We need a reusable reagent trough for people who fill microplates with a multichannel pipette. They pour in buffer, dip a whole row of tips at once, and repeat until it's nearly empty. It should hold 75 ml with at least 3 mm to spare below the edge, and leave no more than 2 ml behind when the liquid is down to 2 mm deep. It has to take 8 or 12 tips at 9 mm pitch (63 or 99 mm between the outer ones), with about 5 mm of aiming room at each end. The tip ends are about 1 mm across. The shortest tips are 50 mm long, and 15 mm of them should still show above the edge when they touch bottom.

It sits next to the plate, so keep it within 160 x 70 mm of bench and under 30 g. If someone knocks the top edge it should slide, not tip over. People fill it where they use it and pick it up with one hand. A normal grip is about 5 N and shouldn't squash it noticeably. A clumsy squeeze, or someone leaning on the pipette, can reach 50 N, and neither should leave a permanent dent. It gets washed, wiped with ethanol or bleach, and steamed at 121 °C for 20 minutes, over and over. No joints or sharp inside corners where the liquid sits, please.

We'll sell about 100,000 a year, in packs of twelve. A pack shouldn't stand taller than 140 mm, and the top one must lift off without sticking. We're a plastics moulding shop: our tools for this line open in one straight line with no side movements, and there's nobody to assemble anything. Snipping and packing is all the hand work we have.

The designer's answer:

## What the row of tips and the last 2 ml ask for

Twelve tips span 99 mm between outer centres. With 1 mm ends and 5 mm of aiming room at each end, the lowest line of the trough must be level for at least 110 mm. The shortest tip is 50 mm and must show 15 mm, so the basin can be at most 35 mm deep.

The load cases are small, apart from the clumsy ones:

- 75 g of reagent plus a 5 N touch from the tips: 0.74 + 5 = 5.7 N on the floor.
- 50 N down on the lowest line, from someone leaning on the pipette.
- 5 N, and at worst 50 N, squeezing the middle of the long sides.
- A sideways knock at the top edge.

## A basin that is roomy above and narrow below

Volume wants a wide basin and a small remainder wants a narrow one. I compare sections on one mouth, 124.8 x 39.8 mm, with ends leaning 10° from upright.

| Section | Result | Verdict |
|---|---|---|
| Steep sides to a flat floor, 30 mm deep | Floor 19 x 114 mm; 4.5 ml left at 2 mm | Leaves too much |
| Flat floor narrowed to 9 mm, 30 mm deep | 2.3 ml left; 2.8 mm of freeboard | Misses both |
| Plain V from edge to bottom, 35 mm deep | About 84 ml to the brim; 1.9 mm of freeboard | Needs a larger mouth and more bench |
| Steep sides, then a V floor, 30 mm deep | About 95 ml to the brim; 1.0 ml left at 2 mm | Chosen |

The chosen sides lean 19° for the first 19 mm. A crease then turns them into floor slopes of 42°, which meet in a valley of 3 mm radius. The top 20.4 ml spreads over about 4,750 mm², so 75 ml stands 4.3 mm below the rim. The valley is level for 112 mm after its end corners are rounded. With 30 mm of depth, 20 mm of the shortest tip still shows.

## Standing a V on a bench, and stacking twelve

A V floor can't stand by itself.

| Support | Result | Verdict |
|---|---|---|
| Solid block around the basin | About 130 cm³ of plastic, 120 g | Four times the mass limit, and thick lumps sink |
| Legs at the corners | Fingers press on the basin wall itself and lift the liquid | Poor to carry full |
| Nearly upright outer skirt | Cannot nest; twelve stand 12 x 32.5 = 390 mm | Pack too tall |
| Flared skirt, open below | Nests at 9.5 mm; twelve stand 32.5 + 11 x 9.5 = 137 mm | Chosen |

The basin hangs from a 130 x 45.8 mm rim inside a skirt that leans 11°. Its underside clears the bench by 1.3 mm, so only the foot touches and the trough doesn't rock on its valley. A thin flange round the foot brings the base to 145 x 60.8 mm and stiffens the skirt's free edge.

The wall is 1.2 mm, but 1.6 mm on the skirt's long sides, where the fingers press. Nesting ties the wall to the leans. Two walls shifted by 9.5 mm pass each other only if 9.5 x sin(lean) exceeds the wall. The skirt's long sides, at 11°, give 1.81 mm, so their 1.6 mm passes; shifted by 8 mm they would give 1.53 mm and jam. The basin ends, at 10°, give 1.65 mm for a 1.2 mm wall. Measured level, the play is 0.46 mm each way along the trough and 0.22 mm across.

## Keeping the stack from wedging

Left to themselves, the skirt's long sides would wedge at a pitch of 8.4 mm. Four thin webs under the rim, two on each long side and 100 mm apart, stop the stack first. They end 9.5 mm below the rim top and stand on the rim of the trough below.

Each web is 0.6 mm thick at its lower end, half the wall, so that it doesn't draw a sink mark into the basin. The bottom trough carries eleven others: 11 x 0.28 N = 3.1 N. Spread over four contacts of 0.6 x 1.8 mm, that is 0.7 MPa, which is trivial for the plastic.

## The rim is set by the tool

The rim is 2.6 mm wide at the ends and 3 mm along the sides: two walls with a gap between them. The tool steel that forms the gap ends in a rounded tip 0.7 mm thick at the ends and 0.9 mm along the sides. A 2.2 mm rim would leave only 0.3 mm of steel at the ends, and 2.6 mm along the thicker sides only 0.5 mm. Below the tip the steel thickens quickly, because the walls spread at 21° at the ends and 30° along the sides. The rim is 1.5 mm thick from its top to the gap, and its edges are rounded to 0.8 mm.

## Material and moulding

Steam at 121 °C rules out polystyrene, which softens near 100 °C. High-density polyethylene is too close to melting. Polycarbonate takes the heat but degrades over repeated steam cycles. Polypropylene melts near 160 °C and stands up to water, ethanol and bleach.

| Piece | Count | Material | Process |
|---|---|---|---|
| Body | 1 | PP medical, white | Injection moulding, two-plate tool, straight pull |

At 100,000 a year a hardened tool is justified, and one shot leaves no joint. The process asks four things of the shape:

- **Draft everywhere.** The basin and skirt have 10° or more, the flange edge 3° and the webs 0.5°. Nothing is undercut.
- **Parting under the flange.** The upper half forms the basin, rim and outer skirt; the lower half forms the hollow. No parting line crosses a wetted face.
- **One edge gate on the flange, in the middle of a long side.** The scar stays off the liquid. The plastic runs up the skirt, through the basin and down the other side, about 150 mm, or 110 wall thicknesses, which polypropylene fills readily.
- **An even wall.** Inside the foot, a 1.5 mm radius trims the lump where skirt and flange meet. It leaves a flat land to stand on and to eject from, about 1.2 mm wide at the ends and 1.6 mm along the sides. The skirt's long sides are a third thicker than the rest and cool later, which is one more reason to check that the foot is flat.

## From tool to pack

Nothing is bought except resin, white masterbatch and packaging, and nothing is assembled.

1. Eject the body and cool it on a flat plate.
2. Snip the gate flush with the flange.
3. Check that the foot is flat.
4. Nest twelve, bag and box.

## Check against the brief

| Target | Verdict |
|---|---|
| 75 ml with 3 mm to spare | Met: 4.3 mm |
| 2 ml or less at 2 mm deep | Met: 1.0 ml |
| 8 or 12 tips, 5 mm of room at each end | Met: (112 − 99 − 1) / 2 = 6 mm with twelve |
| 15 mm of tip showing | Met: 20 mm |
| Within 160 x 70 mm | Met: 145 x 60.8 mm over the flange |
| Under 30 g | Met: 28.8 g |
| Slides before it tips | Met on a smooth bench: full, it slides at 0.3 x 1.02 = 0.3 N and tips at 1.02 x 30.4 / 32.5 = 1.0 N |
| Picked up with one hand | Within reach at 52 mm across at mid-height; on the 11° lean a 5 N grip holds a full trough only with friction above 0.3, so hold with wet gloves is to be tested, and the sides need a texture if it slips |
| 5 N grip | To be tested; estimated at 0.4 mm under each finger |
| 50 N squeeze, no dent | To be tested; local yield is expected from about 53 N, which is close |
| 50 N on the valley, no dent | To be tested; estimated sag 0.3 mm, with 1.3 mm to the bench |
| Repeated washing and steam | Material suits; distortion to be tested |
| No joints or sharp inside corners | Met: one piece, smallest wetted inside radius 1 mm |
| Pack of twelve under 140 mm | Bare stack 137 mm; not shown with bag and box, which must fit in the other 3 mm or the skirt must lean more, so that the pitch can shrink without loss of play |
| Top one lifts off freely | Free as drawn, but not shown for moulded parts: the play across is only 0.22 mm, so size spread and bowing of the long sides must be worked out against it, then tested new and after steaming; if it is too little, the skirt must lean more |

The squeeze sets the skirt's long sides. At 1.2 mm, like the other walls, they would yield locally from about 30 N. A 5 N grip would press them in 0.9 mm, and 50 N would fold them in about 9 mm, until they met the basin, and they might stay bent. Webs reaching down to the fingers at mid-height would hold them, but they would raise the stack pitch to about 16 mm and the pack to some 210 mm. Instead, the long sides are 1.6 mm thick, which adds about 3 g. The rim above them is 3 mm wide, so that the tool steel in the gap stays 0.9 mm thick, and the stack pitch is 9.5 mm. The bend at 5 N falls to 0.9 x (1.2 / 1.6)³ = 0.4 mm, and at 50 N to about 4 mm, short of the basin. Yield is expected from about 30 x (1.6 / 1.2)² = 53 N, which is close, so before release trial mouldings must take 50 N without a lasting dent. If they don't, the long sides must be thicker, and rim, lean and mass reworked to suit.

Two habits follow from the shape. A full trough spills at about 4° of tilt along its length (4.3 mm over 62 mm), so it should be filled in place or carried level. Turned over to drain, it holds rinse water in the hollow, so it needs a shake. It should be steamed flat with nothing on it, because hot polypropylene bends easily.

design.py (build123d, millimetres) builds the pieces and their assembly, and ends with product, the parts list, where each made piece names the folder of its shop programs. Its other words: order: each copy with the way it comes from, and how far; carries: the load of its use; yearly: how many are made in a year; spec: the ratings, loads, sizes and flows of such a product.

FILE: design.py
"""Reagent reservoir, 75 ml: a V-floored basin hung in a flared skirt, one PP moulding."""
from math import cos, radians, tan

from build123d import *


HEIGHT = 32.5
WALL = 1.2
SIDE_WALL = 1.6  # the skirt's long sides, where a hand squeezes

RIM_LENGTH, RIM_WIDTH, RIM_CORNER = 130, 45.8, 1.5
RIM_BAND, SIDE_BAND = 2.6, 3  # at the ends, along the sides
RIM_EDGE = 0.8
RIM_THICKNESS = 1.5

SKIRT_LEAN = 11
FLANGE_REACH = 7.5  # beyond the rim, all round
FLANGE_THICKNESS = 1.0
FLANGE_DRAFT = 3
FLANGE_EDGE = 0.3
FLANGE_BLEND = 1.2
FOOT_BLEND = 1.5  # under the flange

SIDE_LEAN, END_LEAN, FLOOR_SLOPE = 19, 10, 42
CREASE_DEPTH = 19
CREASE_RADIUS = 1.5
BASIN_CORNER = 1.0
VALLEY_RADIUS = 3  # the valley takes 8 or 12 pipette tips at the microplate pitch of 9

GROOVE_RADIUS = 0.4  # under the rim
STACK_PITCH = 9.5  # lugs under the rim stand on the rim below before the nested walls wedge
LUG_COUNT, LUG_SPACING = 2, 100  # on each long side, near the corners and clear of the grip
LUG_THICKNESS, LUG_DRAFT, LUG_ROOT = 0.6, 0.5, 0.25

MOUTH_X, MOUTH_Y = RIM_LENGTH / 2 - RIM_BAND, RIM_WIDTH / 2 - SIDE_BAND
CREASE_Y = MOUTH_Y - CREASE_DEPTH * tan(radians(SIDE_LEAN))
CREASE_Z = HEIGHT - CREASE_DEPTH
VEE_Z = CREASE_Z - CREASE_Y * tan(radians(FLOOR_SLOPE))
VALLEY_Z = VEE_Z + VALLEY_RADIUS * (1 / cos(radians(FLOOR_SLOPE)) - 1)


def level(shape, z):
    """The edges that lie flat at height z."""
    return shape.edges().filter_by(lambda e: abs(e.bounding_box().min.Z - z) + e.bounding_box().size.Z < 1e-3)


def basin(grow=0):
    """The room for the reagent; grown by a wall, the basin's underside."""
    with BuildPart() as room:
        with BuildSketch(Plane.YZ) as section:
            Polygon((0, VEE_Z), (CREASE_Y, CREASE_Z), (MOUTH_Y, HEIGHT), (-MOUTH_Y, HEIGHT), (-CREASE_Y, CREASE_Z), align=None)
            creases = section.vertices().group_by(Axis.Y)[1]
            fillet(creases, CREASE_RADIUS)
            fillet(section.vertices().sort_by(Axis.Y)[0], VALLEY_RADIUS)
            if grow:
                offset(amount=grow, kind=Kind.INTERSECTION)
        extrude(amount=RIM_LENGTH / 2, both=True)
        end = Plane.YZ.rotated((0, END_LEAN, 0))
        end.origin = (MOUTH_X, 0, HEIGHT)
        split(bisect_by=end.offset(grow), keep=Keep.BOTTOM)
        split(bisect_by=Plane.YZ)
        mirror(about=Plane.YZ)
        ends = room.faces().sort_by(Axis.X)
        fillet(ends[0].edges() + ends[-1].edges() - level(room, HEIGHT + grow), BASIN_CORNER + grow)
    return room.part


def hollow():
    """The open room between skirt and basin."""
    inset = WALL / cos(radians(SKIRT_LEAN))
    side_inset = SIDE_WALL / cos(radians(SKIRT_LEAN))
    underside = basin(WALL)
    with BuildPart() as room:
        with BuildSketch(Plane.XY.offset(HEIGHT)):
            RectangleRounded(RIM_LENGTH - 2 * inset, RIM_WIDTH - 2 * side_inset, RIM_CORNER - inset)
        extrude(amount=-HEIGHT, taper=-SKIRT_LEAN)
        split(bisect_by=Plane.XY.offset(HEIGHT - RIM_THICKNESS), keep=Keep.BOTTOM)
        add(underside, mode=Mode.SUBTRACT)
        fillet(level(room, HEIGHT - RIM_THICKNESS), GROOVE_RADIUS)
        # Stacking lugs
        with BuildSketch(Plane.XY.offset(HEIGHT - STACK_PITCH)):
            with GridLocations(LUG_SPACING, 0, LUG_COUNT, 1):
                Rectangle(LUG_THICKNESS, RIM_WIDTH + 2 * FLANGE_REACH)
        extrude(amount=STACK_PITCH, taper=-LUG_DRAFT, mode=Mode.SUBTRACT)
        flanks = room.faces().filter_by(lambda f: f.bounding_box().size.X < LUG_THICKNESS and f.area > STACK_PITCH)
        fillet(flanks.edges() - level(room, HEIGHT - STACK_PITCH), LUG_ROOT)
    return room.part


def make_body():
    inside, underside = basin(), hollow()
    with BuildPart() as body:
        # Skirt
        with BuildSketch(Plane.XY.offset(HEIGHT)):
            RectangleRounded(RIM_LENGTH, RIM_WIDTH, RIM_CORNER)
        extrude(amount=-HEIGHT, taper=-SKIRT_LEAN)
        # Foot flange
        with BuildSketch():
            RectangleRounded(RIM_LENGTH + 2 * FLANGE_REACH, RIM_WIDTH + 2 * FLANGE_REACH, RIM_CORNER + FLANGE_REACH)
        extrude(amount=FLANGE_THICKNESS, taper=FLANGE_DRAFT)
        ledge = body.faces().filter_by(Plane.XY).sort_by(Axis.Z)[1]
        fillet(ledge.inner_wires()[0].edges(), FLANGE_BLEND)
        fillet(ledge.outer_wire().edges(), FLANGE_EDGE)
        # Basin and rim
        add(inside, mode=Mode.SUBTRACT)
        fillet(level(body, HEIGHT), RIM_EDGE)
        # Cored out from below
        add(underside, mode=Mode.SUBTRACT)
        foot = body.faces().sort_by(Axis.Z)[0]
        fillet(foot.inner_wires()[0].edges(), FOOT_BLEND)
    return body.part


if __name__ == "__main__":
    body = make_body()
    assembly = Compound(children=[
        Location((0, 0, 0)) * body,  # Body-1
    ])

GRAMS, REAGENT_GRAMS = 28.8, 75
POURING = [(0, REAGENT_GRAMS), (4, REAGENT_GRAMS), (10, 47), (15, 30), (20, 20), (30, 11), (45, 4), (60, 1), (75, 0), (120, 0)]  # degrees of tilt toward a corner, grams left in the basin


def weight(reagent):
    """Newtons, with so many grams in the basin."""
    return round((GRAMS + reagent) * 9.81 / 1000, 2)


EMPTY, FULL = weight(0), weight(REAGENT_GRAMS)
DRAG = round(0.3 * FULL, 2)  # PP on a bench top
TIP_PUSH = 5  # a row of tips that lands in the valley
HAND = 50  # a hard pinch on the skirt, or a pipette that is leant on
DEPTH = round(HEIGHT - VALLEY_Z, 1)
VALLEY = [0, 0, VALLEY_Z]
PINCH = [0, -(RIM_WIDTH / 2 + HEIGHT / 2 * tan(radians(SKIRT_LEAN))), HEIGHT / 2]


def act(name, mate, at, by, curve):
    return {"act": name, "mate": mate, "from": 0, "to": curve[-1][0], "grip": "Body-1", "at": at, "by": [by], "curve": curve, "source": "worked"}


product = {
    "name": "Reagent reservoir, 75 ml",
    "yearly": 100000,
    "pieces": {"Body": {"folder": "body", "material": "PP medical", "finish": "white plastic"}},  # virgin labware PP with white masterbatch
    "order": [{"put": ["Body-1"]}],
    "carries": [{"on": ["Body-1"], "newtons": round(TIP_PUSH + FULL - EMPTY, 1)}],  # tips and reagent
    "spec": {
        "size": [RIM_LENGTH + 2 * FLANGE_REACH, RIM_WIDTH + 2 * FLANGE_REACH, HEIGHT],
        "grams": GRAMS,
        "mates": [],  # one open basin: it takes the 99 mm span of twelve tips, and has no standard face of its own
        "wetted": ["Body-1"],
        "meets": ["water", "ethanol", "bleach", "autoclave"],
        "range_c": [-20, 121],
        "loads": [{"on": "Body-1", "newtons": HAND, "way": [0, 0, -1], "at": VALLEY}, {"on": "Body-1", "newtons": HAND, "way": [0, 1, 0], "at": PINCH}],
        "acts": [
            act("lift off the nested stack", "reservoir below", PINCH, "weight; the lugs keep the walls from wedging", [[0, 0], [1, EMPTY], [HEIGHT - STACK_PITCH, EMPTY]]),
            act("lift", "bench", PINCH, "weight", [[0, 0], [1, EMPTY], [50, EMPTY]]),
            act("slide filled beside the plate", "bench", PINCH, "friction of the flange", [[0, 0], [0.5, DRAG], [50, DRAG]]),
            {**act("dip a row of tips", "tip 200", VALLEY, "the valley as a stop", [[0, 0], [DEPTH - 0.2, 0], [DEPTH, TIP_PUSH]]), "hold": "Body-1"},
            act("carry filled", "bench", PINCH, "weight with the reagent", [[0, 0], [1, FULL], [50, FULL]]),
            act("pour out over a corner", "waste beaker", PINCH, "weight as it drains", [[tilt, weight(left)] for tilt, left in POURING]),  # degrees of tilt against the weight held, the wrist's torque left out
        ],
    },
}
